We run robotics courses for schools and own the machines that pupils program and walk on classroom tables. Our own technicians repair them, so we need a small servo humanoid robot that suits that life.

1. Volume is 500 a year. The maker is a light sheet-metal shop with bench assembly. Its press brake bends to a 1 mm inner radius, and it can run only small moulds.
2. It has 17 driven joints: one in the neck, three in each arm and five in each leg.
3. It stands no taller than 420 mm, spans no more than 500 mm with arms spread, and weighs no more than 2 kg ready to run.
4. It walks on a level table, standing on one foot within each step. It also holds a squat on both feet with its knees bent 90°.
5. The hips swing 70° forward, the arms rise 150° sideways, and the head turns 75° each way.
6. Each hand can hook and raise 50 g. It need not grip.
7. It runs untethered at 7.4 V nominal and walks for 20 minutes on a charge. It charges from our 12 V adapters, which have 5.5 x 2.1 mm plugs.
8. It carries our standard computer, a Raspberry Pi 3 Model B (85 x 56 mm, holes on 58 x 49 mm, 40-pin header). USB, network, HDMI and memory card are usable with all covers on. A 25 mm USB plug can stay in while the straight arms swing.
9. One switch cuts all drives and leaves the computer running.
10. Pupils will block limbs and tip it over. A drive must protect itself when it stays blocked. Any drive or bent part must be replaceable singly with hand tools, without soldering.
11. It is used indoors, in dry rooms.

# The design

**What the legs must hold**

I size at the 2 kg limit. In a 90° squat each thigh leans about 46°, so the knee stands 40 mm ahead of the weight: 1 kg x 9.81 x 0.040 = 0.39 N m. In the walk the hips are lowered 11 mm and the torso leans over the standing foot. As the other foot lifts, the standing one is 15 mm ahead and its thigh leans 38°, so that knee briefly takes up to 2 x 9.81 x 0.034 = 0.67 N m.

The hip roll joint is the other hard case. Its axis lies 31 mm from the middle, so standing upright on one leg asks 2 x 9.81 x 0.031 = 0.61 N m. An arm is easy: 50 g at 142 mm is 0.07 N m, and the arm's own weight roughly doubles that.

**One drive for seventeen joints**

I choose a digital bus servo of 40 x 20 x 40.5 mm that stalls at 1.67 N m. I rate it for lasting load at a third of that, 0.55 N m. It has metal gears, reads back its angle, and lets go when it stays blocked or runs hot. One type means one spare on the shelf. Seventeen weigh 17 x 58 = 986 g, about half the allowance, so larger servos in the legs would soon use up the rest.

At 2 kg, knee and hip roll exceed the rating. The knee does so for only part of each step: loaded half the time at most, it heats like a steady 0.67 / √2 = 0.47 N m. To relieve the hip roll, the walk moves the hips 27 mm over the standing foot, leans the torso 10° and spreads the arm on that side. I estimate that this brings the joint to about 0.45 N m, with peaks of 0.54.

**Servos as bones**

Moulded limbs would need many moulds, some of them large. Instead the servo cases carry the load, and folded 1 mm aluminium 5052-H32 joins them. Fifteen sheet shapes are laser-cut, and all but the two flat torso plates are bent at the shop's 1 mm radius. At 500 robots a year a new program is enough for each, where press tools would mostly stand idle.

Fourteen joints are straddled: a horn on the output side, an idler disc on a stub at the rear, and bracket ears 49 mm apart. The idler slides in by 0.5 mm, so the servo passes between the ears. The neck and the two shoulder pitch joints hang on the horn alone, because their other side faces into the head or torso.

**Two axes at hip and ankle**

Axes that meet in one point would need the servos side by side or an offset drive, and a wider hip. I stack them 42 mm apart with a cross-shaped bracket, two ears up and two down. A pair of U-brackets back to back would do the same with a second web, four screws and four nuts at each place.

The horn's torque twists the bracket's 21 x 1 mm web. At 0.55 N m the shear is 550 x 3 / 21 = 79 MPa, equivalent to 136 MPa in tension, against a yield of about 190. The bracket therefore takes a set from about 0.77 N m, well below stall. Sheet of 1.5 mm would be 2.25 times as strong, but would add half again to the frame's weight on a hip that is already at its rating. This stays open: the four cross brackets alone must go to 1.5 mm, about 20 g more, to take 1.73 N m against 1.67 at stall.

**A thigh shorter than two servos**

Each case reaches 30 mm from its shaft, so two cases end to end need at least 60 mm between hip and knee. Tilting the hip servo 20° and the knee servo 45° lets them nest in 55 mm. The knee's range, 20° back to 110° bent, then lies evenly about its case. The hip stops at 82° forward, where the thigh channel nears the cross.

**Feet**

Each foot is 138 x 75.5 mm, and 10 mm stays free between the pair. Two lugs folded out of the sole hold the ankle servo, with its axis 13.5 mm above the floor. Two die-cut rubber pads, 110 mm apart over their ends, give grip.

**Battery, computer and torso depth**

The pack holds two 18650 cells and measures 70 x 37 x 19 mm. The chest cover stands 18 mm off the front plate, too little for it. The pack therefore sinks through a window in that plate onto foam on the shoulder servos, and its holder stands out only 12.8 mm.

The computer sits on the back, with its mounting holes centred 18 mm left of the middle. A 25 mm USB plug then ends 61.5 mm from the middle, and the arm's metal that swings past it begins at 72 mm.

**Power and leads**

All drives at rated torque take 17 x 0.9 = 15.3 A, and the computer about 2 A more. A 20 A blade fuse sits right behind the pack's plug. All drives starting together take an estimated 37 A for 0.3 s, within the pack's 45 A for 1 s. The fuse may not last that long, as at 40 A it can open in 0.15 s: the drives must start in turn, or a slower fuse be chosen.

Chaining a leg's five servos would put 5 x 2.4 = 12 A of stall current on a 3 A plug. Each servo therefore has its own lead and resettable fuse on a shield over the computer. The leads of limbs and head run in five looms, with a loop at each joint; the other four go straight into the torso. Each loom leaves the back cover through a rubber grommet, with a tie inside that keeps a pull off the plugs.

The main switch has three places: all on, computer only, all off.

**The head**

Face, skull and helmet are ABS mouldings, none over 55 mm high, which suits small moulds. They close round the neck servo. A turned acetal collar 7 mm high carries the head above the neck deck.

**Building and mending**

1. Feet, shins and thighs are built as units and joined by their disc screws.
2. The shoulder servos go into the yoke, then the rear plate, hip servos and front plate follow.
3. Head, arms and legs are hung on the torso.
4. The finished frame is wired, then pack, computer and covers go on.

A limb servo comes out after its plug, horn screw, disc screws and case screws, once any leads held on its case are freed. The shoulder pitch servos go in before the plates, so changing one means opening the torso.

**Check against the brief**

1. Volume and shop: met; all bends have a 1 mm radius and the moulds are small.
2. Joints: met, 17.
3. Height 373 mm and span 453 mm: met. Mass: specified at 1.68 kg, while my piece-by-piece estimate is 1.76 kg; both meet 2 kg, to be weighed.
4. Squat: met, 0.39 against 0.55 N m. Walking: to be tested, as at 2 kg a knee passes its rating for part of each step; its heating equals 0.47 N m, and the servo's maker must confirm the 0.55. Upright on one leg, the hip roll is close to its rating, and over it at 2 kg, so that pose is for seconds only.
5. Ranges: met, with hip 82°, arm 170° and head 90° each way.
6. 50 g: met on torque; how well the rigid fingers hook is to be tested.
7. 7.4 V: met, with two cells. Adapter: a charger for 10 to 20 V is specified on the shield, but it, its socket and the fuses aren't in the model yet and must be placed. Running time: 2 Ah at an estimated 4 A is 30 minutes, to be tested.
8. USB, network and card: met, as the cover's edge stops 17.5 mm above the board, over sockets of 15.5, and leaves the card a 20 mm opening. HDMI: not shown, as the left leg's leads cross below its socket and must be rerouted if a plug meets them. The USB plug clears the arm's metal by 10 mm; the loose arm leads hang in that gap and are to be tested.
9. Switch: met. The servos have no brakes, so the robot sags when the drives are cut.
10. Self-protection and single replacement: met. A fall or a blocked limb can still bend an ear before the servo lets go; the thicker cross brackets are still to be drawn.
11. Dry rooms: met; nothing is sealed.

design.py (build123d, millimetres) builds the pieces and their assembly, and ends with product, the parts list, where each made piece names the folder of its shop programs. Its other words: bodies: what moves as one, the first standing still; joins: how the copies of a body hold; joints: a tree, each at 0 in the pose drawn; cables: drawn only; order: each copy with the way it comes from, and how far; show: about six seconds of the product at work; yearly: how many are made in a year; spec: the ratings, loads, sizes and flows of such a product; drives: what moves each axis; tools: tool points with their payload; balances: it walks, flies, swims or balances. Part 1 of 3:

FILE: design.py
"""A 17-axis humanoid: bus servos joined by folded aluminium brackets. It faces -y; its right side is at -x."""
import functools
from math import acos, asin, atan2, cos, degrees, hypot, radians, sin, tan

from build123d import *


# Sheet metal
T = 1
BEND_R = 1
SETBACK = T + BEND_R  # from the outer face of a square flange to where its bend starts
CORNER_R = 1.5
RELIEF = 1
M2_HOLE, M25_HOLE, BOARD_HOLE, CLINCH_HOLE = 2.4, 2.9, 2.7, 4.2

# Bus servo, 40 x 20 x 40.5: the shaft is z, the case runs out along +x
SERVO_L, SERVO_W, SERVO_HALF, SERVO_NOSE, SERVO_R, LID_EDGE = 40, 20, 19, 10, 2, 0.5
SERVO_END = SERVO_L - SERVO_NOSE
FRONT_BOSS_D, FRONT_BOSS_H, REAR_BOSS_D, REAR_BOSS_H = 11.5, 1.5, 10, 1
LID_SEAMS = (9, -14)
ROW, NEAR, MID, FAR, LID_THREAD = 7, 11.5, 18.5, 25.5, 5.5  # M2 holes in both lids
SQUARE = [(u, w) for u in (NEAR, FAR) for w in (-ROW, ROW)]
DIAMOND = [(MID, -ROW), (MID, ROW), (FAR, 0)]
END_PAIR = [(FAR, -ROW), (FAR, ROW)]
LID_HOLES = SQUARE + DIAMOND
SPLINE_D, SPLINE_ROOT, SPLINE_TEETH, SPLINE_FROM, SPLINE_TO = 5.9, 5.4, 25, 19.5, 22.7  # standard 25T servo spline
JOURNAL_D, JOURNAL_FROM = 6, 10
STUB_D, STUB_END = 5, 22.9
SOCKET_AT, SOCKET_Z = 12.5, -8.5  # a bus socket in each side, clear of all cheeks; the one that faces the front or outward is capped flush

# JST EH, three poles, at both ends of every bus lead: plug EHR-3 and header B3B-EH-A, 8.1 high when mated
PLUG_W, PLUG_T, PLUG_H, PLUG_KEY, PLUG_PITCH, PLUG_GRIP, PLUG_NOSE = 9.5, 3.8, 6.5, 1, 2.5, 0.06, (8.4, 3, 4.4)
SOCKET_W, SOCKET_H = 10, 6
PLUG_PROUD = PLUG_H - PLUG_NOSE[2]

# Leads and what holds them, and foam
LEAD_D, LEAD_R, BATTERY_WIRE_D, BATTERY_WIRE_R = 1.4, 5, 3, 10  # thickness and least bend
WIDE_LOOM, NARROW_LOOM = 8, 6  # flat leads of 1.4 x 4.2, stacked in spiral wrap: a leg's four; an arm's two, or the neck's one
GROMMET_WALL, GROMMET_LIP, GROMMET_NECK = 2, 2, 3  # a keyhole's neck is that much narrower than its eye
BATTERY_GROMMET_BORE, GROMMET_BARB = 14, 0.8
TIE_BAND, TIE_HEAD, TIE_WAY, TIE_SLOT = (2.5, 1), (5, 3.6, 4.7), (3, 1.3), (4.5, 1.5)  # cable tie 2.5 x 100, and the ways for it
SADDLE, SADDLE_FLOOR, SADDLE_WELL_D, BRIDGE_T = (8, 7, 5.2), 1, 4.6, 1.2
MOUNT_BASE, MOUNT_H = (19, 19, 1.5), 4
CLIP_BASE, CLIP_ROOM, CLIP_L = (10, 8, 1), (7, 4), 5  # takes two bare leads, stacked
THIGH_MOUNT, SHIN_CLIP = (19, 6.5), (22, 4)  # on a servo's side, along its case and its shaft
HAND_CLIP, FOOT_CLIP = (16, 4), (8, 34)  # on the elbow servo's rear lid, down and inward; on the sole, outward and back
FOAM, FOAM_SQUEEZED = (12, 10, 2), 1.4

# Horn and idler: standard 20 mm servo discs with four M2 holes on a 14 mm circle
DISC_D, DISC_PCD, DISC_FACE, HORN_T, IDLER_FLOAT = 20, 14, 24.5, 3.8, 0.5
IDLER_T = DISC_FACE - SERVO_HALF - REAR_BOSS_H - IDLER_FLOAT
HORN_HUB_D, HORN_SEAT, IDLER_WELL_D = 8.6, 23.7, 7.4

# Brackets. A servo goes between two ears with its idler pushed in by its float, and between two cheeks with play, which the screws draw shut
EAR_W, EAR_BORE = 21, 8
EAR_OUT = DISC_FACE + T
CHEEK_PLAY = 0.4  # for the paint and the scatter of two bends
PLATE_OUT = SERVO_HALF + T
CHEEK_OUT = PLATE_OUT + CHEEK_PLAY / 2
LIP_H, LIP_RELIEF, LIP_RELIEF_DEPTH = 4.5, 2.5, 0.5  # the torque passes from ear to lip round a wide, shallow relief
FORK_REACH, CRADLE_REACH = 21.5, 35  # from the web's outer face to the axis
CHEEK_EDGE, CHEEK_BORE = 8.5, 7
ROLL_REACH, PITCH_REACH, CROSS_WAIST_R = 21.5, 19.5, 12  # from the cross's web to its axes
SPARE_AT, SPARE_PITCH = 13.5, 13  # a spare pair of holes in each ear of the cross

# Thigh: measured along and ahead of the hip servo
THIGH_L, HIP_SERVO_TILT, KNEE_SERVO_TILT = 55, 20, 45
THIGH_FRONT, THIGH_TOP, THIGH_BOTTOM, THIGH_BACK, THIGH_HEEL, THIGH_CHIN = 14, 16, 52, -10, 41, 8.5

# Hand: measured from the elbow
HAND_BACK, HAND_TOP, WRIST, PALM_END, KNUCKLE = 11.5, 21.5, 28.5, 54.5, 73
THUMB_ROOT, THUMB_TIP, THUMB_W, THUMB_EDGE, PALM_HEEL = 49.5, 67.5, 7.5, 9.5, 6
FINGERS, FINGER_W, FINGER_FIRST, FINGER_SECOND, FINGER_BENDS = 4, 5.5, 15, 8, (43, 35)
BADGE_W, BADGE_ROWS, DROP_TIP, DROP_AT, DROP_D = 15, (38, 50, 58), 59.5, 65, 7

# Foot: measured from the ankle
PAD_T, PAD_W, PAD_L, PAD_R, PAD_Y = 1, 62, 28, 4, 41
FOOT_IN, FOOT_OUT, FOOT_Y, FOOT_SIDE, FOOT_TIP, TOE_W = 26, 49.5, 2.5, 59, 69, 36
RIM_H, RIM_LOW, RIM_DIP, RIM_STEP = 10.5, 6.5, 20, 4
LUG_W, FRONT_LUG_TOP, REAR_LUG_TOP = 21, 9.5, 3  # above the ankle's axis
RIB_END, RIB_TOP, RIB_RISE, FOOT_RELIEF = -8, -6.5, 5, 2  # each lug runs on behind the disc as a low rib

# Skeleton, standing straight
HIP_X, ANKLE_ROLL_Z = 31, 13.5
CROSS_L = ROLL_REACH + T + PITCH_REACH
ANKLE_Z = ANKLE_ROLL_Z + CROSS_L
KNEE_Z = ANKLE_Z + CRADLE_REACH + FORK_REACH
HIP_Z = KNEE_Z + THIGH_L
HIP_ROLL_Z = HIP_Z + CROSS_L
TORSO_HALF, TORSO_TOP, SHOULDER_Z = 56.5, 301, 277
PITCH_SERVO_X = TORSO_HALF - PLATE_OUT
SHOULDER_X = PITCH_SERVO_X + DISC_FACE + FORK_REACH
ELBOW_Z = SHOULDER_Z - CRADLE_REACH - FORK_REACH

# Torso plates and yoke
RIB_Z, RIB_X, WAIST_X, WAIST_Z, TONGUE_HALF, TONGUE_Z = 242, 48.5, 41, 217, 15.5, 202
HIP_CLEAR_R, HIP_SLOT_W, HIP_SLOT_TOP, TONGUE_HOLES = 9.5, 6, 23.5, (9.5, 207)
YOKE_BOTTOM, YOKE_LIP_H, YOKE_LIP_L, YOKE_BORE = 247, 18, 106, 13
TAB_H, TAB_L, TAB_X = 11, 17, 45
TAB_Z = YOKE_BOTTOM + TAB_H / 2
HATCH, HATCH_AT, POST_LOBE_R = (19, 17), (29, 263), 6.5  # a hatch of the rear plate opens on each shoulder servo's socket
GROMMET_Z, POWER_TIES, LANE_TIE = 242, (271, 280), (33, 280)  # where leads pass the rear plate, and are tied down on it
THROAT_HALF, THROAT_Z, THROAT_BACK = 28, 290, 6  # front plate and yoke are open behind the chest's neckline
DECK_HALF, DECK_W, DECK_TOP, DECK_FOOT, DECK_SCREWS = 40.5, 36, 309, 52, (47, 10)

# Chest cover
CHEST_GAP, CHEST_HALF, CHEST_TOP, CHEST_SIDE_Z, CHEST_TIP_Z, CHEST_FOLD = 18, 43, 296, 239.5, 223, 72
NECKLINE_HALF, NECKLINE_Z, CHEST_SCREWS, CHEST_HOLE_Z = 21.5, 288, (33.5, 288.5), 229.5
PULSE, PULSE_Z, PULSE_W = [(-30, 0), (-9, 0), (-4, -8), (4, 8), (9, 0), (29, 0)], 267, 1

# Battery and its holder: two 18650 cells side by side, which lie through a window of the front plate on the shoulder servos
BATTERY, BATTERY_Z, BATTERY_PLAY, BATTERY_FOAM_X, BATTERY_LEAD_X = (70, 37, 19), 262, 0.5, 28.5, -31
BATTERY_BACK, CELL_Z = SERVO_W / 2 + FOAM_SQUEEZED, (BATTERY[1] - BATTERY[2]) / 2
BATTERY_WINDOW = (BATTERY[0] + 3, BATTERY[1] + 4)
HOLDER_DEPTH = BATTERY_BACK + BATTERY[2] + FOAM_SQUEEZED + T - PLATE_OUT
STRAP_W, STRAP_FOOT, STRAP_SCREW_X, STRAP_LIP_L, STRAP_LIP_H = 12, 46, 42, 30, 15

# Raspberry Pi 3 Model B and HAT standard: 85 x 56 and 65 x 56, holes on 58 x 49, 40-pin header
PI_L, PI_W, PI_T, PI_R, PI_HOLES, HAT_L, HAT_T, PIN_PITCH = 85, 56, 1.5, 3, (58, 49), 65, 1.6, 2.54
PI_X, PI_Z = 18, 267  # set to the left, so that the right arm swings past a USB plug of 35
PI_GAP, HAT_GAP, COVER_GAP, STUD_L, HEADER_BASE, HEADER_TAIL = 10, 11, 22, 5, 2.5, 2
PI_Y = PLATE_OUT + PI_GAP
HAT_Y = PI_Y + PI_T + HAT_GAP
HAT_TOP = HAT_Y + HAT_T
COVER_Y = HAT_TOP + COVER_GAP
PORTS_END, POWER_PORT_X, HDMI_X, SOUND_X = PI_L - HAT_L / 2 + 2, -22, -0.5, 21

# Shield, measured from its middle, with x toward the robot's right
COLUMN_X, SOCKET_ROWS, SOCKET_PITCH, LEG_ROWS = 26.3, 8, 5, 4  # a socket for each servo: up each side the leg's four, the arm's two and the torso's two
ROW_Y = [SOCKET_PITCH * (k - (SOCKET_ROWS - 1) / 2) for k in range(SOCKET_ROWS)]
NECK_SOCKET, BATTERY_SOCKET, SWITCH_AT, JACK_X = (-5, 18.5), (9.5, 5.85), (-6, -26), 10.5
LAMPS = [(3, -24), (3, -18.5)]  # drives on, and charging; a light pipe stands over each
PIPE_D, PIPE_L, PIPE_HEAD, PIPE_HOLE, PIPE_RING = 2.8, 21, (4.2, 0.8), 3.2, (5, 3)
XT_W, XT_H, XT_L, XT_PINS, XT_PITCH, XT_KEY = 15.5, 8.1, 14.2, 16.35, 7.2, 2  # XT60 connector: the pole at its cut corners is minus
XT_NOSE, XT_PIN_D, XT_LEG_HOLE, XT_GRIP_L, XT_CUP = (13.9, 6.5, 7.5), 3.5, 2.7, 8, (4.8, 4)
SWITCH_BODY, SWITCH_LEVER, SWITCH_STEP = (12.7, 4.4, 4.7), (2, 9, 2), 2
POWER_X = PI_X - BATTERY_SOCKET[0]  # the battery's lead runs in this plane
LEAD_Y = HAT_TOP + SOCKET_H + PLUG_PROUD + LEAD_R  # where leads run over the shield

# Fuse board: it stands on the rear plate and faces the battery's window; measured from its middle
FUSE_BOARD, FUSE_BOARD_R, FUSE_BOARD_Z, FUSE_POST_L = (33, 40), 2, 247, 12
FUSE_POSTS, PACK_SOCKET, FUSE_AT = [(-12.5, 16), (12.5, 16), (-8.5, -14)], (0, XT_PINS - 2), (12.2, 3)
WIRE_PADS, WIRE_PITCH, WIRE_HOLE = (POWER_X, -12), 6, 2.15

# Back cover
BACK_W, BACK_ABOVE, BACK_BELOW, BACK_FOLD, BACK_CLEAR, BACK_SLOPE_X = 108, 36, 29, 85, 0.5, -15
BACK_H, BACK_MIDDLE = BACK_ABOVE + BACK_BELOW, (BACK_ABOVE - BACK_BELOW) / 2
BACK_EDGES = {0: (BACK_W / 2, BACK_MIDDLE), 180: (-BACK_W / 2, BACK_MIDDLE), 90: (0, BACK_ABOVE), 270: (0, -BACK_BELOW)}  # left, right, top, bottom
LEG_NOTCH_X, ARM_NOTCH = {"right": -22, "left": 38}, (ROW_Y[LEG_ROWS] + ROW_Y[LEG_ROWS + 1]) / 2 - BACK_MIDDLE
LOOM_WAYS = {"left arm": (0, -ARM_NOTCH, NARROW_LOOM), "right arm": (180, ARM_NOTCH, NARROW_LOOM), "neck": (90, PI_X - NECK_SOCKET[0], NARROW_LOOM),
             **{f"{side} leg": (270, -x, WIDE_LOOM) for side, x in LEG_NOTCH_X.items()}}  # flange, place along it, loom
USB_ROOM, HDMI_ROOM = 17.5, 10  # over the computer, the right and the lower flange stop short of its ports' plugs
CARD_WAY, SWITCH_WAY, JACK_WAY = (20, 6), (9, 8), (12, 12.5)  # width, and height over the board

# Head: measured from the neck servo's lower face, on its axis
NECK_Y, COLLAR_H, COLLAR_EDGE = 3, 7, 0.4
HEAD_Z = DECK_TOP + COLLAR_H + DISC_FACE - SERVO_HALF
HEAD_FRONT, HEAD_NOSE, HEAD_CHEEK, HEAD_SIDE, HEAD_SEAM, HEAD_BACK, HEAD_CORNER = -17.6, 8, (19.8, -8.5), 21, 11, 39, 11
DOME_Z, CROWN_Z, DOME_SIDE, DOME_FRONT, DOME_BACK = 27, 51.5, 12.5, 4, 17
HELMET_WALL, SHELL_WALL, HELMET_PLAY, DRAFT, HELMET_FLARE = 2, 1.5, 0.3, 1, 0.6
VISOR_Z, VISOR_H, VISOR_END = 30.5, 10.5, -9
HELMET_RIM = [(-25, 12.5), (-9, 12), (13, 8), (15, 10), (45, 11)]
BROW = [(-9, 24), (-3.5, 24.5), (-1, 31), (-6, 42), (-12.5, 42.5), (-14.5, 37), (-14.5, 29)]
CHEEK_LINE, NAPE_LINE = [(-10.4, 11), (-9.6, 11), (-13, 19.5), (-13.8, 19.5)], [(22.5, 32), (22.5, 31), (30, 26), (30, 27)]
CREST_HALF, CREST = 6, [(-18.6, 37), (-18, 45.5), (-17, 45.8), (-16.8, 46.7), (-17.7, 46.9), (-17.3, 48.2), (-16.3, 48.5), (-16, 49.2), (-16.8, 49.4), (-16, 50.7), (-13.5, 50.2), (-15, 45), (-16.2, 37)]
EAR_AT, EAR_DISC_D, EAR_DISC_H, EAR_ROOT = (13, 30.5), 16, 1.8, 2.5
CHIN_Z, CHIN_RISE, MOUTH, MOUTH_Z, EYE_D = -5.5, 13, (10, 5), 4, 5
GRILLE_SLOTS, GRILLE_SLOT, GRILLE_PITCH, GRILLE_Z = 4, (1.3, 2.5), 2.6, 8.8
HEAD_SCREWS, NAPE_SCREW_Z, BOSS_D, PILOT_D, PILOT_L, WELL_W = (14.3, 18), 18, 4.6, 1.8, 8.5, 5
HEAD_RIB_T, HEAD_RIB_X, HEAD_LEAD_X, HEAD_LEAD_Z, HEAD_LEAD_WAY = 1.1, 7.5, 3.8, 5, (11, 5)

LEG_SPLAY, ARM_SPLAY, LEFT_KNEE_BACK = 1, 1.5, 9

BLUE, ALLOY = "#0a68dc paint", "aluminium 5052-H32"
SIDES = {"right": -1, "left": 1}
BASE = (Align.CENTER, Align.MIN)
STANDING = (Align.CENTER, Align.CENTER, Align.MIN)


# Sheet-metal features

def bend_axes(flat, at, toward, angle):
    """The edge where a bend starts, its centre, and the plane of the next flat, with y pointing away from the bend."""
    edge = flat.location * Pos(*at) * Rot(Z=toward - 90)
    pivot = Pos(0, 0, T + BEND_R if angle > 0 else -BEND_R)
    return edge, Plane(edge * pivot), Plane(edge * pivot * Rot(X=angle) * pivot.inverse())


def bend(flat, at, toward, width, angle):
    """Adds a bend at an edge of the sheet that lies on the plane flat, and gives the next flat; a positive angle folds up."""
    edge, hinge, beyond = bend_axes(flat, at, toward, angle)
    section = Face.make_rect(width, T, Plane(edge * Pos(0, 0, T / 2) * Rot(X=90)))
    revolve(section, Axis(hinge.origin, hinge.x_dir if angle > 0 else -hinge.x_dir), abs(angle))
    return beyond


def tab(width, length, radius=CORNER_R):
    """A flange's outline, with its free corners rounded."""
    with BuildSketch(mode=Mode.PRIVATE) as outline:
        Rectangle(width, length, align=BASE)
        fillet(outline.vertices().group_by(Axis.Y)[-1], radius)
    return outline.sketch


def holes(points, diameter=M2_HOLE):
    with Locations(*points):
        Circle(diameter / 2, mode=Mode.SUBTRACT)


def outline(points):
    Polygon(*points, align=None)


def both_sides(half):
    """A whole outline from its right half, given from the bottom up."""
    return half + [(-x, y) for x, y in half[::-1] if x]


def round_corners(sketch, points, radius):
    fillet([v for v in sketch.vertices() if any(hypot(v.X - x, v.Y - y) < 0.01 for x, y in points)], radius)


def disc_holes(at=(0, 0), start=0):
    """The pattern that meets a horn or an idler."""
    with Locations(at):
        Circle(EAR_BORE / 2, mode=Mode.SUBTRACT)
        with PolarLocations(DISC_PCD / 2, 4, start):
            Circle(M2_HOLE / 2, mode=Mode.SUBTRACT)


def ear(length, spare_holes=False):
    """A round-ended ear, whose axis lies length from its bend."""
    with BuildSketch(mode=Mode.PRIVATE) as shape:
        Rectangle(EAR_W, length, align=BASE)
        with Locations((0, length)):
            Circle(EAR_W / 2)
        disc_holes((0, length))
        if spare_holes:
            holes([(s * SPARE_PITCH / 2, length - SPARE_AT) for s in (-1, 1)])
    return shape.sketch


def flange(plane, shape):
    extrude(plane * shape, amount=T, dir=plane.z_dir)


def lipped_web(half):
    """The web of a fork or cradle: the disc pattern set at 45 degrees, and a stiffening lip on each long edge."""
    length, edge = 2 * (half - SETBACK), EAR_W / 2 - SETBACK
    radius = (LIP_RELIEF ** 2 / 4 + LIP_RELIEF_DEPTH ** 2) / (2 * LIP_RELIEF_DEPTH)
    with BuildSketch(mode=Mode.PRIVATE) as web:
        Rectangle(length, 2 * edge)
        holes(mirrored([((length - LIP_RELIEF) / 2, s * (edge + radius - LIP_RELIEF_DEPTH)) for s in (-1, 1)]), 2 * radius)
        disc_holes(start=45)
    flange(Plane.XY, web.sketch)
    for s in (-1, 1):
        lip = bend(Plane.XY, (0, s * edge), s * 90, length - 2 * LIP_RELIEF, 90)
        flange(lip, tab(length - 2 * RELIEF, LIP_H - SETBACK, 1))


def cheek(kind):
    """A cradle's cheek: square on four holes of a lid, or round on three."""
    axis = CRADLE_REACH - SETBACK
    with BuildSketch(mode=Mode.PRIVATE) as shape:
        if kind == "round":
            Rectangle(EAR_W, axis - MID, align=BASE)
            with Locations((0, axis - MID)):
                Circle(EAR_W / 2)
        else:
            add(tab(EAR_W, axis - CHEEK_EDGE))
        holes([(0, axis - MID)], CHEEK_BORE)
        holes([(w, axis - u) for u, w in (DIAMOND + [(NEAR, 0)] if kind == "round" else SQUARE)])
    return shape.sketch


# Brackets of the limbs

def make_fork():
    with BuildPart() as fork:
        lipped_web(EAR_OUT)
        for s in (-1, 1):
            flange(bend(Plane.XY, (s * (EAR_OUT - SETBACK), 0), 90 - s * 90, EAR_W, 90), ear(FORK_REACH - SETBACK))
    return fork.part


def cradle(idler_cheek):
    with BuildPart() as part:
        lipped_web(CHEEK_OUT)
        for s in (-1, 1):
            flange(bend(Plane.XY, (s * (CHEEK_OUT - SETBACK), 0), 90 - s * 90, EAR_W, 90), cheek(idler_cheek if s < 0 else "square"))
    return part.part


def make_arm_cradle():
    return cradle("square")


def make_shin_cradle():
    return cradle("round")


def make_cross_bracket():
    """Roll ears up, pitch ears down."""
    arm = EAR_OUT - SETBACK
    with BuildPart() as cross:
        with BuildSketch() as web:
            Rectangle(2 * arm, EAR_W)
            Rectangle(EAR_W, 2 * arm)
            round_corners(web, [(x * EAR_W / 2, y * EAR_W / 2) for x in (-1, 1) for y in (-1, 1)], CROSS_WAIST_R)
            holes([(0, 0)])
        extrude(amount=T)
        for s in (-1, 1):
            flange(bend(Plane.XY, (0, s * arm), s * 90, EAR_W, 90), ear(ROLL_REACH - BEND_R, spare_holes=True))
            flange(bend(Plane.XY, (s * arm, 0), 90 - s * 90, EAR_W, -90), ear(PITCH_REACH - BEND_R, spare_holes=True))
    return cross.part


def on_knee_servo(u, w):
    """A hole of the knee servo, measured along and ahead of the hip servo."""
    knee = Vector(THIGH_L, 0).rotate(Axis.Z, -HIP_SERVO_TILT)
    hole = knee + Vector(u, -w).rotate(Axis.Z, 180 - HIP_SERVO_TILT - KNEE_SERVO_TILT)
    return hole.X, hole.Y


def make_thigh_channel():
    """The front's outer face is z = 0; y runs down the hip servo from its axis."""
    length, middle, root = THIGH_BOTTOM - THIGH_TOP, (THIGH_BOTTOM + THIGH_TOP) / 2, THIGH_FRONT - SETBACK
    free = [(THIGH_BOTTOM, THIGH_CHIN), (THIGH_HEEL, THIGH_BACK), (THIGH_TOP, THIGH_BACK)]
    screws = DIAMOND + END_PAIR + [on_knee_servo(*p) for p in END_PAIR + [(FAR, 0), (MID, -ROW)]]
    with BuildPart() as thigh:
        with BuildSketch():
            with Locations((0, middle)):
                Rectangle(2 * (CHEEK_OUT - SETBACK), length)
        extrude(amount=T)
        for s in (-1, 1):
            laid = lambda points: [(s * (middle - u), root - w) for u, w in points]
            with BuildSketch(bend(Plane.XY, (s * (CHEEK_OUT - SETBACK), middle), 90 - s * 90, length, 90)) as side:
                outline(laid([(THIGH_TOP, root), (THIGH_BOTTOM, root)] + free)[::-s])
                round_corners(side, laid(free), 2)
                holes(laid(screws))
            extrude(amount=T)
    return thigh.part


def make_hand():
    """The back's outer face is z = 0; y runs down from the elbow."""
    half, middle, root = CHEEK_OUT - SETBACK, (WRIST + PALM_END) / 2, HAND_BACK - SETBACK
    pitch = (2 * CHEEK_OUT - FINGER_W) / (FINGERS - 1)
    thumb = THUMB_W - THUMB_EDGE
    tip = [(THUMB_TIP, thumb), (THUMB_TIP, -THUMB_EDGE)]
    top = [(HAND_TOP, -THUMB_EDGE), (HAND_TOP, root)]
    with BuildPart() as hand:
        with BuildSketch():
            outline(both_sides([(half, WRIST), (half, PALM_END + RELIEF), (CHEEK_OUT, PALM_END + RELIEF), (CHEEK_OUT, KNUCKLE)]))
            Polygon(*both_sides([(BADGE_W / 2, BADGE_ROWS[0]), (BADGE_W / 2, BADGE_ROWS[1]), (0, BADGE_ROWS[2])]), align=None, mode=Mode.SUBTRACT)
            lean = asin(DROP_D / 2 / (DROP_AT - DROP_TIP))
            Polygon(*both_sides([(0, DROP_TIP), (DROP_D / 2 * cos(lean), DROP_AT - DROP_D / 2 * sin(lean))]), align=None, mode=Mode.SUBTRACT)
            holes([(0, DROP_AT)], DROP_D)
            holes(mirrored([(half, PALM_END + RELIEF / 2)]), RELIEF)
        extrude(amount=T)
        for s in (-1, 1):
            laid = lambda points: [(s * (middle - u), root - w) for u, w in points]
            with BuildSketch(bend(Plane.XY, (s * half, middle), 90 - s * 90, PALM_END - WRIST, 90)) as side:
                outline(laid([(PALM_END, root), (PALM_END, PALM_HEEL), (THUMB_ROOT, thumb)] + tip + top)[::-s])
                round_corners(side, laid(tip), THUMB_W / 2 - 0.25)
                round_corners(side, laid(top), CORNER_R)
                holes(laid(END_PAIR + [(FAR, 0)]))
            extrude(amount=T)
        for k in range(FINGERS):
            first = bend(Plane.XY, (pitch * (k - (FINGERS - 1) / 2), KNUCKLE), 90, FINGER_W, FINGER_BENDS[0])
            with BuildSketch(first):
                Rectangle(FINGER_W, FINGER_FIRST, align=BASE)
            extrude(amount=T)
            flange(bend(first, (0, FINGER_FIRST), 90, FINGER_W, FINGER_BENDS[1]), tab(FINGER_W, FINGER_SECOND, 2))
    return hand.part


def make_left_foot():
    """The underside is z = 0, with the ankle over the origin. Two lugs for the servo are folded up out of the sole."""
    half, middle = (FOOT_OUT + FOOT_IN) / 2 - SETBACK, (FOOT_OUT - FOOT_IN) / 2
    axis, root = ANKLE_ROLL_Z - PAD_T - SETBACK, CHEEK_OUT + BEND_R
    high, low = RIM_H - SETBACK, RIM_LOW - SETBACK
    inner, outer = MID - LUG_W / 2, MID + LUG_W / 2
    lug_x, lug_w = (outer + RIB_END) / 2, outer - RIB_END
    rim = both_sides([(FOOT_SIDE, 0), (FOOT_SIDE - high, high), (RIM_DIP + RIM_STEP, high), (RIM_DIP, low)])
    with BuildPart() as foot:
        with BuildSketch():
            with Locations((middle, FOOT_Y)):
                outline(both_sides([(TOE_W / 2, -FOOT_TIP), (half, -FOOT_SIDE), (half, FOOT_SIDE), (TOE_W / 2, FOOT_TIP)]))
            with Locations((lug_x, 0)):
                Rectangle(lug_w, 2 * root, mode=Mode.SUBTRACT)
                with GridLocations(lug_w + FOOT_RELIEF, 0, 2, 1):
                    SlotOverall(2 * root + FOOT_RELIEF, FOOT_RELIEF, rotation=90, mode=Mode.SUBTRACT)
        extrude(amount=T)
        for s in (-1, 1):
            with BuildSketch(bend(Plane.XY, (middle + s * half, FOOT_Y), 90 - s * 90, 2 * FOOT_SIDE, 90)) as edge:
                outline(rim)
                round_corners(edge, [p for p in rim if p[1]], 2)
            extrude(amount=T)
        for s, top, screws in ((-1, FRONT_LUG_TOP, SQUARE), (1, REAR_LUG_TOP, [(NEAR, -ROW), (FAR, -ROW), (FAR, 0)])):
            laid = lambda points: [(s * (lug_x - u), axis + w) for u, w in points]
            free = [(outer, top), (inner, top), (inner, RIB_TOP + RIB_RISE), (inner - RIB_RISE, RIB_TOP), (RIB_END, RIB_TOP)]
            with BuildSketch(bend(Plane.XY, (lug_x, s * root), -s * 90, lug_w, 90)) as lug:
                outline(laid([(RIB_END, -axis), (outer, -axis)] + free)[::-s])
                round_corners(lug, laid(free), CORNER_R)
                holes(laid(screws))
            extrude(amount=T)
    return foot.part


def make_right_foot():
    with BuildPart() as foot:
        add(make_left_foot())
        mirror(about=Plane.YZ, mode=Mode.REPLACE)
    return foot.part


def make_sole_pad():
    with BuildPart() as pad:
        with BuildSketch():
            RectangleRounded(PAD_W, PAD_L, PAD_R)
        extrude(amount=PAD_T)
    return pad.part


# Torso

def mirrored(points):
    return [(s * x, y) for x, y in points for s in (-1, 1)]


PI_SPOTS = mirrored([(PI_HOLES[0] / 2, s * PI_HOLES[1] / 2) for s in (-1, 1)])
PI_POSTS = [(PI_X + x, PI_Z + z) for x, z in PI_SPOTS]
FUSE_SPOTS = [(x, FUSE_BOARD_Z + z) for x, z in FUSE_POSTS]
PLATE_TIES = [(POWER_X, z) for z in POWER_TIES] + mirrored([LANE_TIE])
PIPE_SPOTS = [(PI_X - x, PI_Z + z) for x, z in LAMPS]


def torso_plate():
    """What the front and rear plates share: x across, y the height over the floor."""
    shin = HIP_ROLL_Z + HIP_CLEAR_R
    slot = (HIP_X - HIP_SLOT_W / 2, HIP_X + HIP_SLOT_W / 2)
    half = [(TONGUE_HALF, TONGUE_Z), (TONGUE_HALF + 1, shin - 4), (HIP_X - HIP_CLEAR_R, WAIST_Z), (slot[0], WAIST_Z),
            (slot[0], HIP_ROLL_Z + HIP_SLOT_TOP), (slot[1], HIP_ROLL_Z + HIP_SLOT_TOP), (slot[1], WAIST_Z), (WAIST_X, WAIST_Z),
            (RIB_X, RIB_Z), (TORSO_HALF, RIB_Z), (TORSO_HALF, TORSO_TOP)]
    with BuildSketch(mode=Mode.PRIVATE) as plate:
        outline(both_sides(half))
        round_corners(plate, mirrored(half[1:2]), 5)
        round_corners(plate, mirrored([half[k] for k in (0, 3, 6, 7, 8, 9, 10)]), 2)
        round_corners(plate, mirrored(half[4:6]), 0.5)
        holes(mirrored([(HIP_X + w, HIP_ROLL_Z + u) for u in (NEAR, MID, FAR) for w in (-ROW, ROW)] + [TONGUE_HOLES]))
        holes(mirrored([(TAB_X, TAB_Z)]), M25_HOLE)
    return plate.sketch


def make_front_plate():
    with BuildPart() as plate:
        with BuildSketch():
            add(torso_plate())
            holes(mirrored([CHEST_SCREWS]), M25_HOLE)
            holes(mirrored([(STRAP_SCREW_X, BATTERY_Z)]), CLINCH_HOLE)
            with Locations((0, THROAT_Z)):
                RectangleRounded(2 * THROAT_HALF, 2 * (TORSO_TOP - THROAT_Z), 4, align=BASE, mode=Mode.SUBTRACT)
            with Locations((0, BATTERY_Z)):
                RectangleRounded(*BATTERY_WINDOW, 2, mode=Mode.SUBTRACT)
        extrude(amount=T)
    return plate.part


def make_rear_plate():
    """Seen from behind. The grommet comes on its lead, whose plug passes the bare hole."""
    seen = lambda spots: [(-x, z) for x, z in spots]
    posts = seen(PI_POSTS)
    with BuildPart() as plate:
        with BuildSketch():
            add(torso_plate())
            with Locations(posts[1]):
                Circle(POST_LOBE_R)
            with Locations((0, TORSO_TOP)):  # closes the neck deck's back
                add(tab(2 * DECK_HALF, DECK_TOP - T - TORSO_TOP))
            holes(posts[:2] + seen(FUSE_SPOTS), CLINCH_HOLE)
            holes(posts[2:], M25_HOLE)
            with Locations(*mirrored([HATCH_AT])):
                RectangleRounded(*HATCH, 3, mode=Mode.SUBTRACT)
            holes(seen([(POWER_X, GROMMET_Z)]), BATTERY_GROMMET_BORE + 2 * GROMMET_WALL)
            with Locations(*seen(PLATE_TIES)), GridLocations(2 * BATTERY_WIRE_D + TIE_SLOT[1], 0, 2, 1):
                SlotOverall(*TIE_SLOT, rotation=90, mode=Mode.SUBTRACT)
        extrude(amount=T)
    return plate.part


def make_yoke():
    """The top's outer face is z = 0. The side walls carry the shoulder servos; lips and tabs take the plates."""
    long, deep, top = TORSO_HALF - SETBACK, SERVO_HALF - SETBACK, TORSO_TOP - SETBACK
    axis, wall = top - SHOULDER_Z, top - YOKE_BOTTOM
    with BuildPart() as yoke:
        with BuildSketch():
            Rectangle(2 * long, 2 * deep)
            with Locations((0, -THROAT_BACK)):
                RectangleRounded(2 * THROAT_HALF, 2 * deep, 4, align=BASE, mode=Mode.SUBTRACT)
            holes(mirrored([(DECK_SCREWS[0], s * DECK_SCREWS[1]) for s in (-1, 1)]), CLINCH_HOLE)
        extrude(amount=T)
        width = YOKE_LIP_L / 2 - THROAT_HALF
        front_lips = [(1, k * (THROAT_HALF + width / 2), width, [(k * CHEST_SCREWS[0], CHEST_SCREWS[1])]) for k in (-1, 1)]
        for s, middle, length, nuts in front_lips + [(-1, 0, YOKE_LIP_L, PI_POSTS[2:])]:
            with BuildSketch(bend(Plane.XY, (middle, s * deep), s * 90, length, 90)):
                add(tab(length, YOKE_LIP_H - SETBACK))
                holes([(s * (x - middle), top - z) for x, z in nuts], CLINCH_HOLE)
            extrude(amount=T)
        for s in (-1, 1):
            side = bend(Plane.XY, (s * long, 0), 90 - s * 90, 2 * deep, 90)
            with BuildSketch(side):
                Rectangle(2 * deep, wall, align=BASE)
                holes([(0, axis)], YOKE_BORE)
                holes([(w, axis + u) for u, w in DIAMOND])
            extrude(amount=T)
            for k in (-1, 1):
                with BuildSketch(bend(side, (k * deep, top - TAB_Z), 90 - k * 90, TAB_H, 90)):
                    add(tab(TAB_H, TAB_L - SETBACK))
                    holes([(0, long - TAB_X)], CLINCH_HOLE)
                extrude(amount=T)
    return yoke.part


def make_neck_deck():
    """A hat section; its top's outer face is z = 0."""
    leg, foot = DECK_TOP - TORSO_TOP - 2 * SETBACK, DECK_HALF + BEND_R
    with BuildPart() as deck:
        with BuildSketch():
            Rectangle(2 * (DECK_HALF - SETBACK), DECK_W)
            disc_holes((0, -NECK_Y))
        extrude(amount=T)
        for s in (-1, 1):
            side = bend(Plane.XY, (s * (DECK_HALF - SETBACK), 0), 90 - s * 90, DECK_W, 90)
            with BuildSketch(side):
                Rectangle(DECK_W, leg, align=BASE)
            extrude(amount=T)
            with BuildSketch(bend(side, (0, leg), 90, DECK_W, -90)):
                add(tab(DECK_W, DECK_FOOT - foot))
                holes(mirrored([(DECK_SCREWS[1], DECK_SCREWS[0] - foot)]), M25_HOLE)
            extrude(amount=T)
    return deck.part


def skirt(depth, fold):
    """The flat length of a flange, folded by that angle, whose edge ends depth behind the outer face."""
    return (depth - SETBACK + BEND_R * cos(radians(fold))) / sin(radians(fold))


def make_chest_cover():
    """The outer face is z = 0, y the height over the floor. The pulse line is cut through."""
    half = [(0, CHEST_TIP_Z), (CHEST_HALF, CHEST_SIDE_Z), (CHEST_HALF, CHEST_TOP), (NECKLINE_HALF, CHEST_TOP), (0, NECKLINE_Z)]
    height, length = CHEST_TOP - CHEST_SIDE_Z, skirt(CHEST_GAP + T, CHEST_FOLD)
    with BuildPart() as chest:
        with BuildSketch() as front:
            outline(both_sides(half))
            round_corners(front, [half[0], half[4]] + mirrored(half[3:4]), 4)
            holes(mirrored([CHEST_SCREWS]), M25_HOLE)
            holes([(0, CHEST_HOLE_Z)])
            line = [Vector(-x, PULSE_Z + z) for x, z in PULSE]
            for a, b in zip(line, line[1:]):
                SlotCenterPoint(tuple((a + b) / 2), tuple(b), PULSE_W, mode=Mode.SUBTRACT)
        extrude(amount=T)
        for s in (-1, 1):
            with BuildSketch(bend(Plane.XY, (s * CHEST_HALF, CHEST_SIDE_Z + height / 2), 90 - s * 90, height, CHEST_FOLD)):
                outline([(-s * height / 2, 0), (s * height / 2, 0), (s * (height / 2 - 3), length), (-s * height / 2, length)][::s])
            extrude(amount=T)
    return chest.part


def make_battery_holder():
    long, wide = (size / 2 + BATTERY_PLAY - BEND_R for size in BATTERY[:2])
    deep = HOLDER_DEPTH - 2 * SETBACK
    foot = long + SETBACK + BEND_R
    with BuildPart() as holder:
        with BuildSketch() as web:
            Rectangle(2 * long, STRAP_W)
            Rectangle(STRAP_LIP_L, 2 * wide)
            round_corners(web, mirrored([(STRAP_LIP_L / 2, s * STRAP_W / 2) for s in (-1, 1)]), 4)
        extrude(amount=T)
        for s in (-1, 1):
            flange(bend(Plane.XY, (0, s * wide), s * 90, STRAP_LIP_L, 90), tab(STRAP_LIP_L, STRAP_LIP_H - SETBACK))
            leg = bend(Plane.XY, (s * long, 0), 90 - s * 90, STRAP_W, 90)
            with BuildSketch(leg):
                Rectangle(STRAP_W, deep, align=BASE)
            extrude(amount=T)
            with BuildSketch(bend(leg, (0, deep), 90, STRAP_W, -90)):
                add(tab(STRAP_W, STRAP_FOOT - foot))
                holes([(0, STRAP_SCREW_X - foot)], M25_HOLE)
            extrude(amount=T)
    return holder.part


def level(y):
    """How far down a flange of the back cover the robot's y lies."""
    return skirt(COVER_Y + T - y, BACK_FOLD)


def make_back_cover():
    """The outer face is z = 0; x is the robot's, y the height over the computer's middle. Every way runs out at the rim, so the cover lifts off grommets and lever."""
    deep, short = level(PLATE_OUT + BACK_CLEAR), level(PI_Y + PI_T + USB_ROOM)
    flanges = ((0, BACK_H, deep), (180, BACK_H, short), (90, BACK_W, deep), (270, BACK_W, level(PI_Y + PI_T + HDMI_ROOM)))

    def keyhole(x, loom):
        """The grommet of a limb's loom slides up its neck, and snaps into its eye."""
        eye = loom + 2 * GROMMET_WALL
        holes([(x, level(LEAD_Y))], eye)
        with Locations((x, level(LEAD_Y))):
            Rectangle(eye - GROMMET_NECK, deep, align=BASE, mode=Mode.SUBTRACT)

    def port(x, board, width, high):
        with Locations((x, level(board + high))):
            RectangleRounded(width, deep, 1.5, align=BASE, mode=Mode.SUBTRACT)

    with BuildPart() as cover:
        with BuildSketch():
            with Locations((0, BACK_MIDDLE)):
                Rectangle(BACK_W, BACK_H)
            holes([(x, z - PI_Z) for x, z in PI_POSTS], M25_HOLE)
            holes([(x, z - PI_Z) for x, z in PIPE_SPOTS], PIPE_HOLE)
        extrude(amount=T)
        for toward, span, length in flanges:
            with BuildSketch(bend(Plane.XY, BACK_EDGES[toward], toward, span, BACK_FOLD)):
                outline(both_sides([(span / 2, 0), (span / 2 + 0.5, 1), (span / 2 + 0.5 + length * cos(radians(BACK_FOLD)), length)]))
                for edge, x, loom in LOOM_WAYS.values():
                    if edge == toward:
                        keyhole(x, loom)
                if toward == 0:  # memory card
                    port(BACK_MIDDLE, PI_Y, *CARD_WAY)
                elif toward == 90:  # beyond the standoffs the rim slopes back to the right flange
                    Polygon((-BACK_W / 2 - SETBACK, short), (BACK_SLOPE_X, deep), (-BACK_W, deep), align=None, mode=Mode.SUBTRACT)
                elif toward == 270:  # main switch and charging socket
                    port(SWITCH_AT[0] - PI_X, HAT_TOP, *SWITCH_WAY)
                    port(JACK_X - PI_X, HAT_TOP, *JACK_WAY)  # takes the body of a 5.5 x 2.1 plug
            extrude(amount=T)
    return cover.part


def socket_legs(mouth):
    """Where the legs of an XT60PW pass its board: minus, then plus."""
    return [(mouth[0] + s * XT_PITCH / 2, mouth[1] - XT_PINS) for s in (-1, 1)]


def make_shield():
    with BuildPart() as board:
        with BuildSketch():
            RectangleRounded(HAT_L, PI_W, PI_R)
            holes(PI_SPOTS, BOARD_HOLE)
            holes(socket_legs(BATTERY_SOCKET), XT_LEG_HOLE)
        extrude(amount=HAT_T)
    return board.part


def make_fuse_board():
    with BuildPart() as board:
        with BuildSketch():
            RectangleRounded(*FUSE_BOARD, FUSE_BOARD_R)
            holes(FUSE_POSTS, BOARD_HOLE)
            holes(socket_legs(PACK_SOCKET), XT_LEG_HOLE)
            with Locations(WIRE_PADS), GridLocations(WIRE_PITCH, 0, 2, 1):
                Circle(WIRE_HOLE / 2, mode=Mode.SUBTRACT)
        extrude(amount=HAT_T)
    return board.part


# Head

def make_neck_collar():
    with BuildPart() as collar:
        with BuildSketch():
            Circle(DISC_D / 2)
            disc_holes()
        extrude(amount=COLLAR_H)
        chamfer([e for e in collar.edges().filter_by(GeomType.CIRCLE) if e.radius > DISC_PCD / 2], COLLAR_EDGE)
    return collar.part


@functools.cache
def head_form(inset, flare=0):
    """The head's outer shape, or what lies inset within it: a faceted face, a round nape and a dome.
    Sides and ends fall away from the moulds' partings; flare widens it downward."""
    slope, rise = tan(radians(DRAFT)), CROWN_Z + 0.5 - DOME_Z - inset
    levels = [(z, 0) for z in range(DOME_Z - 36, DOME_Z, 9)] + [(DOME_Z + rise * sin(radians(a)), a) for a in range(0, 85, 14)]
    sections = []
    for z, a in levels:
        shrink = lambda depth: depth - (depth - inset) * cos(radians(a)) - flare * slope * (DOME_Z - z)
        narrow, front, back = shrink(DOME_SIDE), HEAD_FRONT + shrink(DOME_FRONT), HEAD_BACK - shrink(DOME_BACK)
        side, corner = HEAD_SIDE - narrow, HEAD_CORNER - 0.55 * narrow
        nose = HEAD_NOSE - 0.25 * narrow
        half = [(0, front - nose * slope), (nose, front), (HEAD_CHEEK[0] - narrow, HEAD_CHEEK[1] + 0.35 * inset - 0.1 * (narrow - inset)),
                (side, HEAD_SEAM), (side - (back - HEAD_SEAM) * slope, back), (0, back + side * slope)]
        with BuildSketch(Plane.XY.offset(z), mode=Mode.PRIVATE) as section:
            outline(both_sides(half))
            round_corners(section, mirrored(half[4:5]), corner)
        sections.append(section.sketch.face().outer_wire())
    form = Solid.make_loft(sections)
    for x in (-1, 1):
        for y in (-1, 1):
            form = form.split(Plane((0, HEAD_SEAM, CROWN_Z - inset), z_dir=(x * 1.5 * slope, y * slope, 1)), Keep.BOTTOM)
    return form.solid()


def side_prism(profile, start, end, grow=1):
    """A profile in y and z, run out along x to both sides with draft; it grows outward, or shrinks if grow is -1."""
    face = Plane.YZ.offset(start) * profile.face()
    with BuildPart(mode=Mode.PRIVATE) as prism:
        extrude(face, end - start, dir=(1, 0, 0), taper=-1.5 * DRAFT * grow)
        mirror(about=Plane.YZ)
    return prism.part


def profile(points, radius=0):
    with BuildSketch(mode=Mode.PRIVATE) as shape:
        outline(points)
        if radius:
            fillet(shape.vertices(), radius)
    return shape.sketch


@functools.cache
def helmet_outside():
    """The helmet before it is hollowed."""
    with BuildSketch(mode=Mode.PRIVATE) as visor:
        with Locations((VISOR_END - 10, VISOR_Z)):
            SlotCenterToCenter(20, VISOR_H)
    with BuildPart(mode=Mode.PRIVATE) as helmet:
        add(head_form(0))
        add(side_prism(profile(BROW, 1.5), HEAD_NOSE, HEAD_SIDE + 2).cut(head_form(0.8)), mode=Mode.SUBTRACT)
        for line in (CHEEK_LINE, NAPE_LINE):
            add(side_prism(profile(line), HEAD_NOSE, HEAD_SIDE + 2).cut(head_form(0.5)), mode=Mode.SUBTRACT)
        add(side_prism(profile(CREST), 0, CREST_HALF, -1))
        for s in (-1, 1):
            with Locations(Plane((s * (HEAD_SIDE - EAR_ROOT), *EAR_AT), z_dir=(s, 0, 0))):
                Cone(EAR_DISC_D / 2 + 0.8, EAR_DISC_D / 2 - 0.6, EAR_DISC_H + EAR_ROOT, align=STANDING)
                with Locations((0, 0, EAR_ROOT + 0.3)):
                    Cone(EAR_DISC_D / 2 - 3.5, EAR_DISC_D / 2 - 1.8, EAR_DISC_H, align=STANDING, mode=Mode.SUBTRACT)
        add(side_prism(visor.sketch, 0, HEAD_SIDE + 2), mode=Mode.SUBTRACT)
        add(side_prism(profile(HELMET_RIM[::-1] + [(HELMET_RIM[0][0], -15), (HELMET_RIM[-1][0], -15)]), 0, HEAD_SIDE + 2), mode=Mode.SUBTRACT)
    return helmet.part


def along_y(x, y, z, way=1):
    return Plane((x, y, z), x_dir=(1, 0, 0), z_dir=(0, way, 0))


def pin(x, z, start, end, diameter, grow=1):
    """A drafted round along y, of that diameter at start."""
    length = abs(end - start)
    return Solid.make_cone(diameter / 2, diameter / 2 + grow * length * tan(radians(0.6 * DRAFT)), length, along_y(x, start, z, 1 if end > start else -1))


def blade(x, z, width, height, start, end):
    """A drafted block along y, of that section at start, growing toward end."""
    more = 2 * abs(end - start) * tan(radians(0.6 * DRAFT))
    return Solid.make_loft([Wire.make_rect(width + k * more, height + k * more, along_y(x, y, z)) for k, y in enumerate((start, end))], ruled=True)


def nape_hole():
    return pin(0, NAPE_SCREW_Z, HEAD_BACK - 4, HEAD_BACK + 10, 2.4)


def make_helmet():
    with BuildPart() as helmet:
        add(helmet_outside())
        add(head_form(HELMET_WALL, HELMET_FLARE), mode=Mode.SUBTRACT)
        add(nape_hole(), mode=Mode.SUBTRACT)
    return helmet.part


@functools.cache
def shell_form(wall):
    """Face and skull as one solid, or the room in them: the head's form, closed by a floor that rises to the chin."""
    form = head_form(HELMET_WALL + HELMET_PLAY + wall)
    for y, rise in ((-1, CHIN_RISE), (1, 0.6 * DRAFT)):
        form = form.split(Plane((0, HEAD_SEAM, CHIN_Z + wall), z_dir=(0, y * tan(radians(rise)), -1)), Keep.BOTTOM)
    return form.solid()


def shell_half(form, way):
    return form.split(along_y(0, HEAD_SEAM, 0, way), Keep.TOP).solid()


def servo_ribs(start, end):
    """Two ribs under the roof, which bear on the servo's upper lid."""
    return [blade(s * HEAD_RIB_X, 2 * SERVO_HALF + 10.2, HEAD_RIB_T, 20, start, end) for s in (-1, 1)]


def face_features():
    """What the face's mould adds inside, and cuts from inside and outside."""
    x, z = HEAD_SCREWS
    skin = HEAD_FRONT + HELMET_WALL + HELMET_PLAY
    ribs = servo_ribs(0, HEAD_FRONT) + [blade(s * 4, SERVO_HALF, HEAD_RIB_T, 26, -SERVO_NOSE - FOAM_SQUEEZED, HEAD_FRONT) for s in (-1, 1)]
    bosses = [pin(s * x, z, HEAD_SEAM, HEAD_FRONT, BOSS_D) for s in (-1, 1)] + [blade(s * (x + 3), z, 4, 2, HEAD_SEAM, HEAD_FRONT) for s in (-1, 1)]
    pilots = [pin(s * x, z, HEAD_SEAM + 1, HEAD_SEAM - PILOT_L, PILOT_D + 0.05, -0.9) for s in (-1, 1)]
    throat = [blade(0, -3, SERVO_W + 0.6, 10, -SERVO_NOSE - 0.3, HEAD_SEAM + 1)]
    marks = [blade(0, MOUTH_Z, *MOUTH, skin + 0.5, HEAD_FRONT - 1), pin(0, VISOR_Z, skin + 0.5, HEAD_FRONT - 1, EYE_D)]
    marks += [blade(GRILLE_PITCH * (k - (GRILLE_SLOTS - 1) / 2), GRILLE_Z, *GRILLE_SLOT, skin + 0.5, HEAD_FRONT - 1) for k in range(GRILLE_SLOTS)]
    corings = [pin(s * x, z, HEAD_SEAM - PILOT_L, HEAD_FRONT - 1, 2.4) for s in (-1, 1)]  # under the helmet's cheeks
    return ribs + bosses, pilots + throat, marks + corings

def skull_features():
    """What the skull's mould adds inside, and cuts from outside."""
    x, z = HEAD_SCREWS
    seat, wide = HEAD_SEAM + 2, 12
    housings = [blade(s * (x - WELL_W / 2 - 1.5 + wide / 2), z, wide, WELL_W + 2.6, HEAD_SEAM, HEAD_BACK) for s in (-1, 1)]
    boss = [pin(0, NAPE_SCREW_Z, SERVO_END, HEAD_BACK, BOSS_D), blade(0, 28, HEAD_RIB_T, 10, SERVO_END, HEAD_BACK)]
    wells = [blade(s * (x - WELL_W / 2 + wide / 2), z, wide, WELL_W, seat, HEAD_BACK + 1) for s in (-1, 1)]
    bores = [pin(s * x, z, HEAD_SEAM - 1, seat + 1, 2.4) for s in (-1, 1)] + [pin(0, NAPE_SCREW_Z, SERVO_END, HEAD_BACK + 1, PILOT_D - 0.05)]
    lead_way = [blade(0, HEAD_LEAD_Z, *HEAD_LEAD_WAY, SERVO_END + 1.2, HEAD_BACK + 1)]
    rails = [blade(s * HEAD_RIB_X, -5.2, HEAD_RIB_T, 10, seat, HEAD_BACK) for s in (-1, 1)]
    return housings + boss + rails + servo_ribs(HEAD_SEAM + 8, HEAD_BACK), [], wells + bores + lead_way


def shell(way, inside, cut_inside, cut_outside):
    with BuildPart() as half:
        add(shell_half(shell_form(0), way))
        add(shell_form(SHELL_WALL).cut(*inside), mode=Mode.SUBTRACT)
        for tool in cut_inside + cut_outside:
            add(tool, mode=Mode.SUBTRACT)
    return half.part


def make_face_shell():
    return shell(-1, *face_features())


def make_skull():
    return shell(1, *skull_features())


# Bought parts

def spline(clearance=0):
    step = 180 / SPLINE_TEETH
    return profile([tuple(Vector((SPLINE_ROOT if k % 2 else SPLINE_D) / 2 + clearance, 0).rotate(Axis.Z, k * step))[:2] for k in range(2 * SPLINE_TEETH)])


def plug_outline(grip=0, thickness=PLUG_NOSE[1], width=PLUG_NOSE[0], key=PLUG_KEY):
    """Two cut corners key the plug; its socket is narrower by the grip."""
    x, y = thickness / 2, (width - grip) / 2
    return profile([(-x, -y), (x - key, -y), (x, key - y), (x, y - key), (x - key, y), (-x, y)])


def bus_pins(mouth, mode):
    with Locations(mouth * Pos(0, 0, 1.2)):
        with GridLocations(0, PLUG_PITCH, 1, 3):
            Box(0.6, 0.6, PLUG_NOSE[2] - 1.2, align=STANDING, mode=mode)


def bus_mouth(mouth):
    """Sinks a socket along the z of that place."""
    extrude(mouth * plug_outline(PLUG_GRIP), PLUG_NOSE[2], dir=Plane(mouth).z_dir, mode=Mode.SUBTRACT)
    bus_pins(mouth, Mode.ADD)


SOCKETS = {s: Plane((SOCKET_AT, s * SERVO_W / 2, SOCKET_Z), x_dir=(1, 0, 0), z_dir=(0, -s, 0)).location for s in (-1, 1)}


def make_servo_case():
    middle = SERVO_END - SERVO_L / 2
    with BuildPart() as case:
        with BuildSketch():
            with Locations((middle, 0)):
                RectangleRounded(SERVO_L, SERVO_W, SERVO_R)
        extrude(amount=SERVO_HALF, both=True)
        chamfer(case.edges().filter_by(Axis.Z, reverse=True), LID_EDGE)  # leads it in between the cheeks
        for z in LID_SEAMS:
            with BuildSketch(Plane.XY.offset(z)):
                with Locations((middle, 0)):
                    Rectangle(SERVO_L + 1, SERVO_W + 1)
                    RectangleRounded(SERVO_L - 0.4, SERVO_W - 0.4, SERVO_R - 0.2, mode=Mode.SUBTRACT)
            extrude(amount=0.3, mode=Mode.SUBTRACT)
        for plane, boss, height in ((Plane.XY, FRONT_BOSS_D, FRONT_BOSS_H), (Plane.XY.rotated((180, 0, 0)), REAR_BOSS_D, REAR_BOSS_H)):
            with Locations(plane.offset(SERVO_HALF)):
                Cylinder(boss / 2, height, align=STANDING)
                with Locations(*LID_HOLES):
                    Hole(1, LID_THREAD)
        with Locations((0, 0, SERVO_HALF)):
            Cylinder(HORN_HUB_D / 2 + 0.3, FRONT_BOSS_H, align=STANDING, mode=Mode.SUBTRACT)
            Hole(JOURNAL_D / 2 + 0.02, SERVO_HALF - JOURNAL_FROM)
        with Locations((0, 0, -STUB_END)):
            Cylinder(STUB_D / 2, STUB_END - SERVO_HALF, align=STANDING)
            Cylinder(1.25, 6.5, align=STANDING, mode=Mode.SUBTRACT)
        for mouth in SOCKETS.values():
            bus_mouth(mouth)
    return case.part


def make_servo_output():
    with BuildPart() as output:
        with Locations((0, 0, JOURNAL_FROM)):
            Cylinder(JOURNAL_D / 2, SPLINE_FROM - JOURNAL_FROM, align=STANDING)
        extrude(Pos(0, 0, SPLINE_FROM) * spline(), SPLINE_TO - SPLINE_FROM, dir=(0, 0, 1))
        with Locations((0, 0, SPLINE_TO)):
            Hole(1.5, 7)
    return output.part


def make_horn():
    with BuildPart() as horn:
        with Locations((0, 0, DISC_FACE - HORN_T)):
            Cylinder(DISC_D / 2, HORN_T, align=STANDING)
        chamfer(horn.edges().filter_by(GeomType.CIRCLE), 0.4)
        with Locations((0, 0, SPLINE_FROM)):
            Cylinder(HORN_HUB_D / 2, 2, align=STANDING)
        extrude(Pos(0, 0, SPLINE_FROM) * spline(), SPLINE_TO - SPLINE_FROM, dir=(0, 0, 1), mode=Mode.SUBTRACT)
        with Locations((0, 0, DISC_FACE)):
            CounterBoreHole(1.6, 3.1, DISC_FACE - HORN_SEAT)
            with PolarLocations(DISC_PCD / 2, 4):
                Hole(1)
    return horn.part


def make_idler():
    with BuildPart() as idler:
        with Locations((0, 0, DISC_FACE - IDLER_T)):
            Cylinder(DISC_D / 2, IDLER_T, align=STANDING)
        chamfer(idler.edges().filter_by(GeomType.CIRCLE), 0.4)
        with Locations((0, 0, DISC_FACE)):
            CounterBoreHole(STUB_D / 2 + 0.05, IDLER_WELL_D / 2, DISC_FACE - STUB_END + 0.2)
            with PolarLocations(DISC_PCD / 2, 4):
                Hole(1)
    return idler.part


def make_socket_cap():
    with BuildPart() as cap:
        extrude(plug_outline(), PLUG_NOSE[2], dir=(0, 0, 1))
        bus_pins(Location(), Mode.SUBTRACT)
    return cap.part


def make_bus_plug():
    """The socket's mouth is z = 0; the grip stands before it."""
    with BuildPart() as plug:
        add(make_socket_cap())
        with Locations((0, 0, -PLUG_PROUD)):
            Box(PLUG_T, PLUG_W, PLUG_PROUD, align=STANDING)
    return plug.part


def make_bus_socket():
    with BuildPart() as socket:
        Box(PLUG_T, SOCKET_W, SOCKET_H, align=STANDING)
        bus_mouth(Location())
    return socket.part


def make_main_switch():
    """It stands on the board, z = 0, with its lever along -y at the end of its travel."""
    with BuildPart() as switch:
        Box(*SWITCH_BODY, align=STANDING)
        with Locations((-SWITCH_STEP, -(SWITCH_BODY[1] + SWITCH_LEVER[1]) / 2, SWITCH_BODY[2] / 2)):
            Box(*SWITCH_LEVER)
    return switch.part


def battery_nose(grip=0):
    """The plus pole lies toward -y."""
    return Rot(Z=90) * plug_outline(grip, *XT_NOSE[:2], XT_KEY)


def make_battery_socket():
    """Its mouth is z = 0; its legs turn toward -x, through the board."""
    with BuildPart() as socket:
        Box(XT_H, XT_W, XT_L, align=STANDING)
        extrude(battery_nose(PLUG_GRIP), XT_NOSE[2], dir=(0, 0, 1), mode=Mode.SUBTRACT)
        with GridLocations(0, XT_PITCH, 1, 2):
            with Locations((0, 0, 1)):
                Cylinder(XT_PIN_D / 2, XT_PINS + 0.5, align=STANDING)
            with Locations(Plane((0, 0, XT_PINS), z_dir=(-1, 0, 0))):
                Cylinder(XT_LEG_HOLE / 2 - 0.1, XT_H / 2 + HAT_T + 1.5, align=STANDING)
    return socket.part


def make_battery_plug():
    """Behind the grip stand its two solder cups, in their sleeves."""
    with BuildPart() as plug:
        with Locations((0.1, 0, -XT_GRIP_L)):
            Box(XT_H - 0.2, XT_W, XT_GRIP_L, align=STANDING)
        extrude(battery_nose(), XT_NOSE[2] - 0.2, dir=(0, 0, 1))
        with GridLocations(0, XT_PITCH, 1, 2):
            Cylinder(XT_PIN_D / 2, XT_NOSE[2], align=STANDING, mode=Mode.SUBTRACT)
            with Locations((0, 0, -XT_GRIP_L - XT_CUP[1])):
                Cylinder(XT_CUP[0] / 2, XT_CUP[1], align=STANDING)
    return plug.part


def make_light_pipe():
    """Its head bears on z = 0."""
    with BuildPart() as pipe:
        with Locations((0, 0, -PIPE_L)):
            Cylinder(PIPE_D / 2, PIPE_L, align=STANDING)
        Cylinder(PIPE_HEAD[0] / 2, PIPE_HEAD[1], align=STANDING)
        fillet(pipe.edges().sort_by(Axis.Z)[-1], 0.4)
    return pipe.part


def make_pipe_ring():
    """Drawn as it sits, stretched on its pipe."""
    with BuildPart() as ring:
        Cylinder(PIPE_RING[0] / 2, PIPE_RING[1], align=STANDING)
        Hole(PIPE_D / 2)
    return ring.part


def grommet(bore, push_in=False):
    """The panel lies between z = 0 and -1. One that is pushed into a closed hole has a cone in place of its second lip."""
    groove = bore / 2 + GROMMET_WALL
    with BuildPart() as ring:
        with Locations(*[(0, 0, z) for z in (0, -T - GROMMET_LIP)[:2 - push_in]]):
            Cylinder(groove + GROMMET_LIP, GROMMET_LIP, align=STANDING)
        fillet(ring.edges().filter_by(GeomType.CIRCLE), 0.8)
        with Locations((0, 0, -T / 2)):
            Cylinder(groove, T)
        if push_in:
            with Locations((0, 0, -T - GROMMET_LIP)):
                Cone(groove - GROMMET_BARB, groove + GROMMET_BARB, GROMMET_LIP, align=STANDING)
        Hole(bore / 2)
        fillet([e for e in ring.edges().filter_by(GeomType.CIRCLE) if e.radius < bore / 2 + 0.01], 0.4)
    return ring.part


def cable_tie(width, height, seat=None):
    """Drawn tight round a loom that runs along z, and round the seat under it, if any; the head lies toward +y."""
    with BuildSketch(mode=Mode.PRIVATE) as held:
        if width > height:
            SlotOverall(width, height)
        else:
            Circle(width / 2)
        if seat:
            outline(both_sides([(seat[0] / 2, -height / 2 - seat[1]), (seat[0] / 2, -height / 2), (width / 2, 0)]))
    with BuildPart() as tie:
        with BuildSketch():
            add(held.sketch)
            offset(amount=TIE_BAND[1])
            add(held.sketch, mode=Mode.SUBTRACT)
        extrude(amount=TIE_BAND[0] / 2, both=True)
        with Locations((0, (height + TIE_HEAD[1]) / 2 + 0.1)):
            Box(*TIE_HEAD)
        with Locations((0, height / 2 + TIE_BAND[1] + TIE_HEAD[1] / 2)):  # the room of its pawl
            Box(TIE_WAY[0], TIE_HEAD[1], TIE_WAY[0], mode=Mode.SUBTRACT)
    return tie.part


def bridge(top):
    """The block that a loom lies on, along y; its tie passes under the top, along x."""
    Box(*SADDLE[:2], top, align=STANDING)
    with Locations((0, 0, top - BRIDGE_T - TIE_WAY[1])):
        Box(SADDLE[0], *TIE_WAY, align=STANDING, mode=Mode.SUBTRACT)


def make_tie_saddle():
    with BuildPart() as saddle:
        bridge(SADDLE[2])
        with Locations((0, 0, SADDLE[2])):
            CounterBoreHole(M2_HOLE / 2, SADDLE_WELL_D / 2, SADDLE[2] - SADDLE_FLOOR)
    return saddle.part


def make_tie_mount():
    with BuildPart() as mount:
        with BuildSketch():
            RectangleRounded(*MOUNT_BASE[:2], CORNER_R)
        extrude(amount=MOUNT_BASE[2])
        bridge(MOUNT_H)
    return mount.part


def make_cable_clip():
    """It sticks on z = 0; leads run along y, and are pushed in from +x."""
    wide, high = CLIP_ROOM
    wall = CLIP_BASE[2]
    with BuildPart() as clip:
        Box(*CLIP_BASE, align=STANDING)
        with BuildSketch(Plane.XZ):
            with Locations((0, wall)):
                Rectangle(wide + 2 * wall, high + wall, align=BASE)
                Rectangle(wide, high, align=BASE, mode=Mode.SUBTRACT)
                with Locations((wide / 2, 0)):
                    Rectangle(3 * wall, LEAD_D - 0.2, align=BASE, mode=Mode.SUBTRACT)
        extrude(amount=CLIP_L / 2, both=True)
    return clip.part
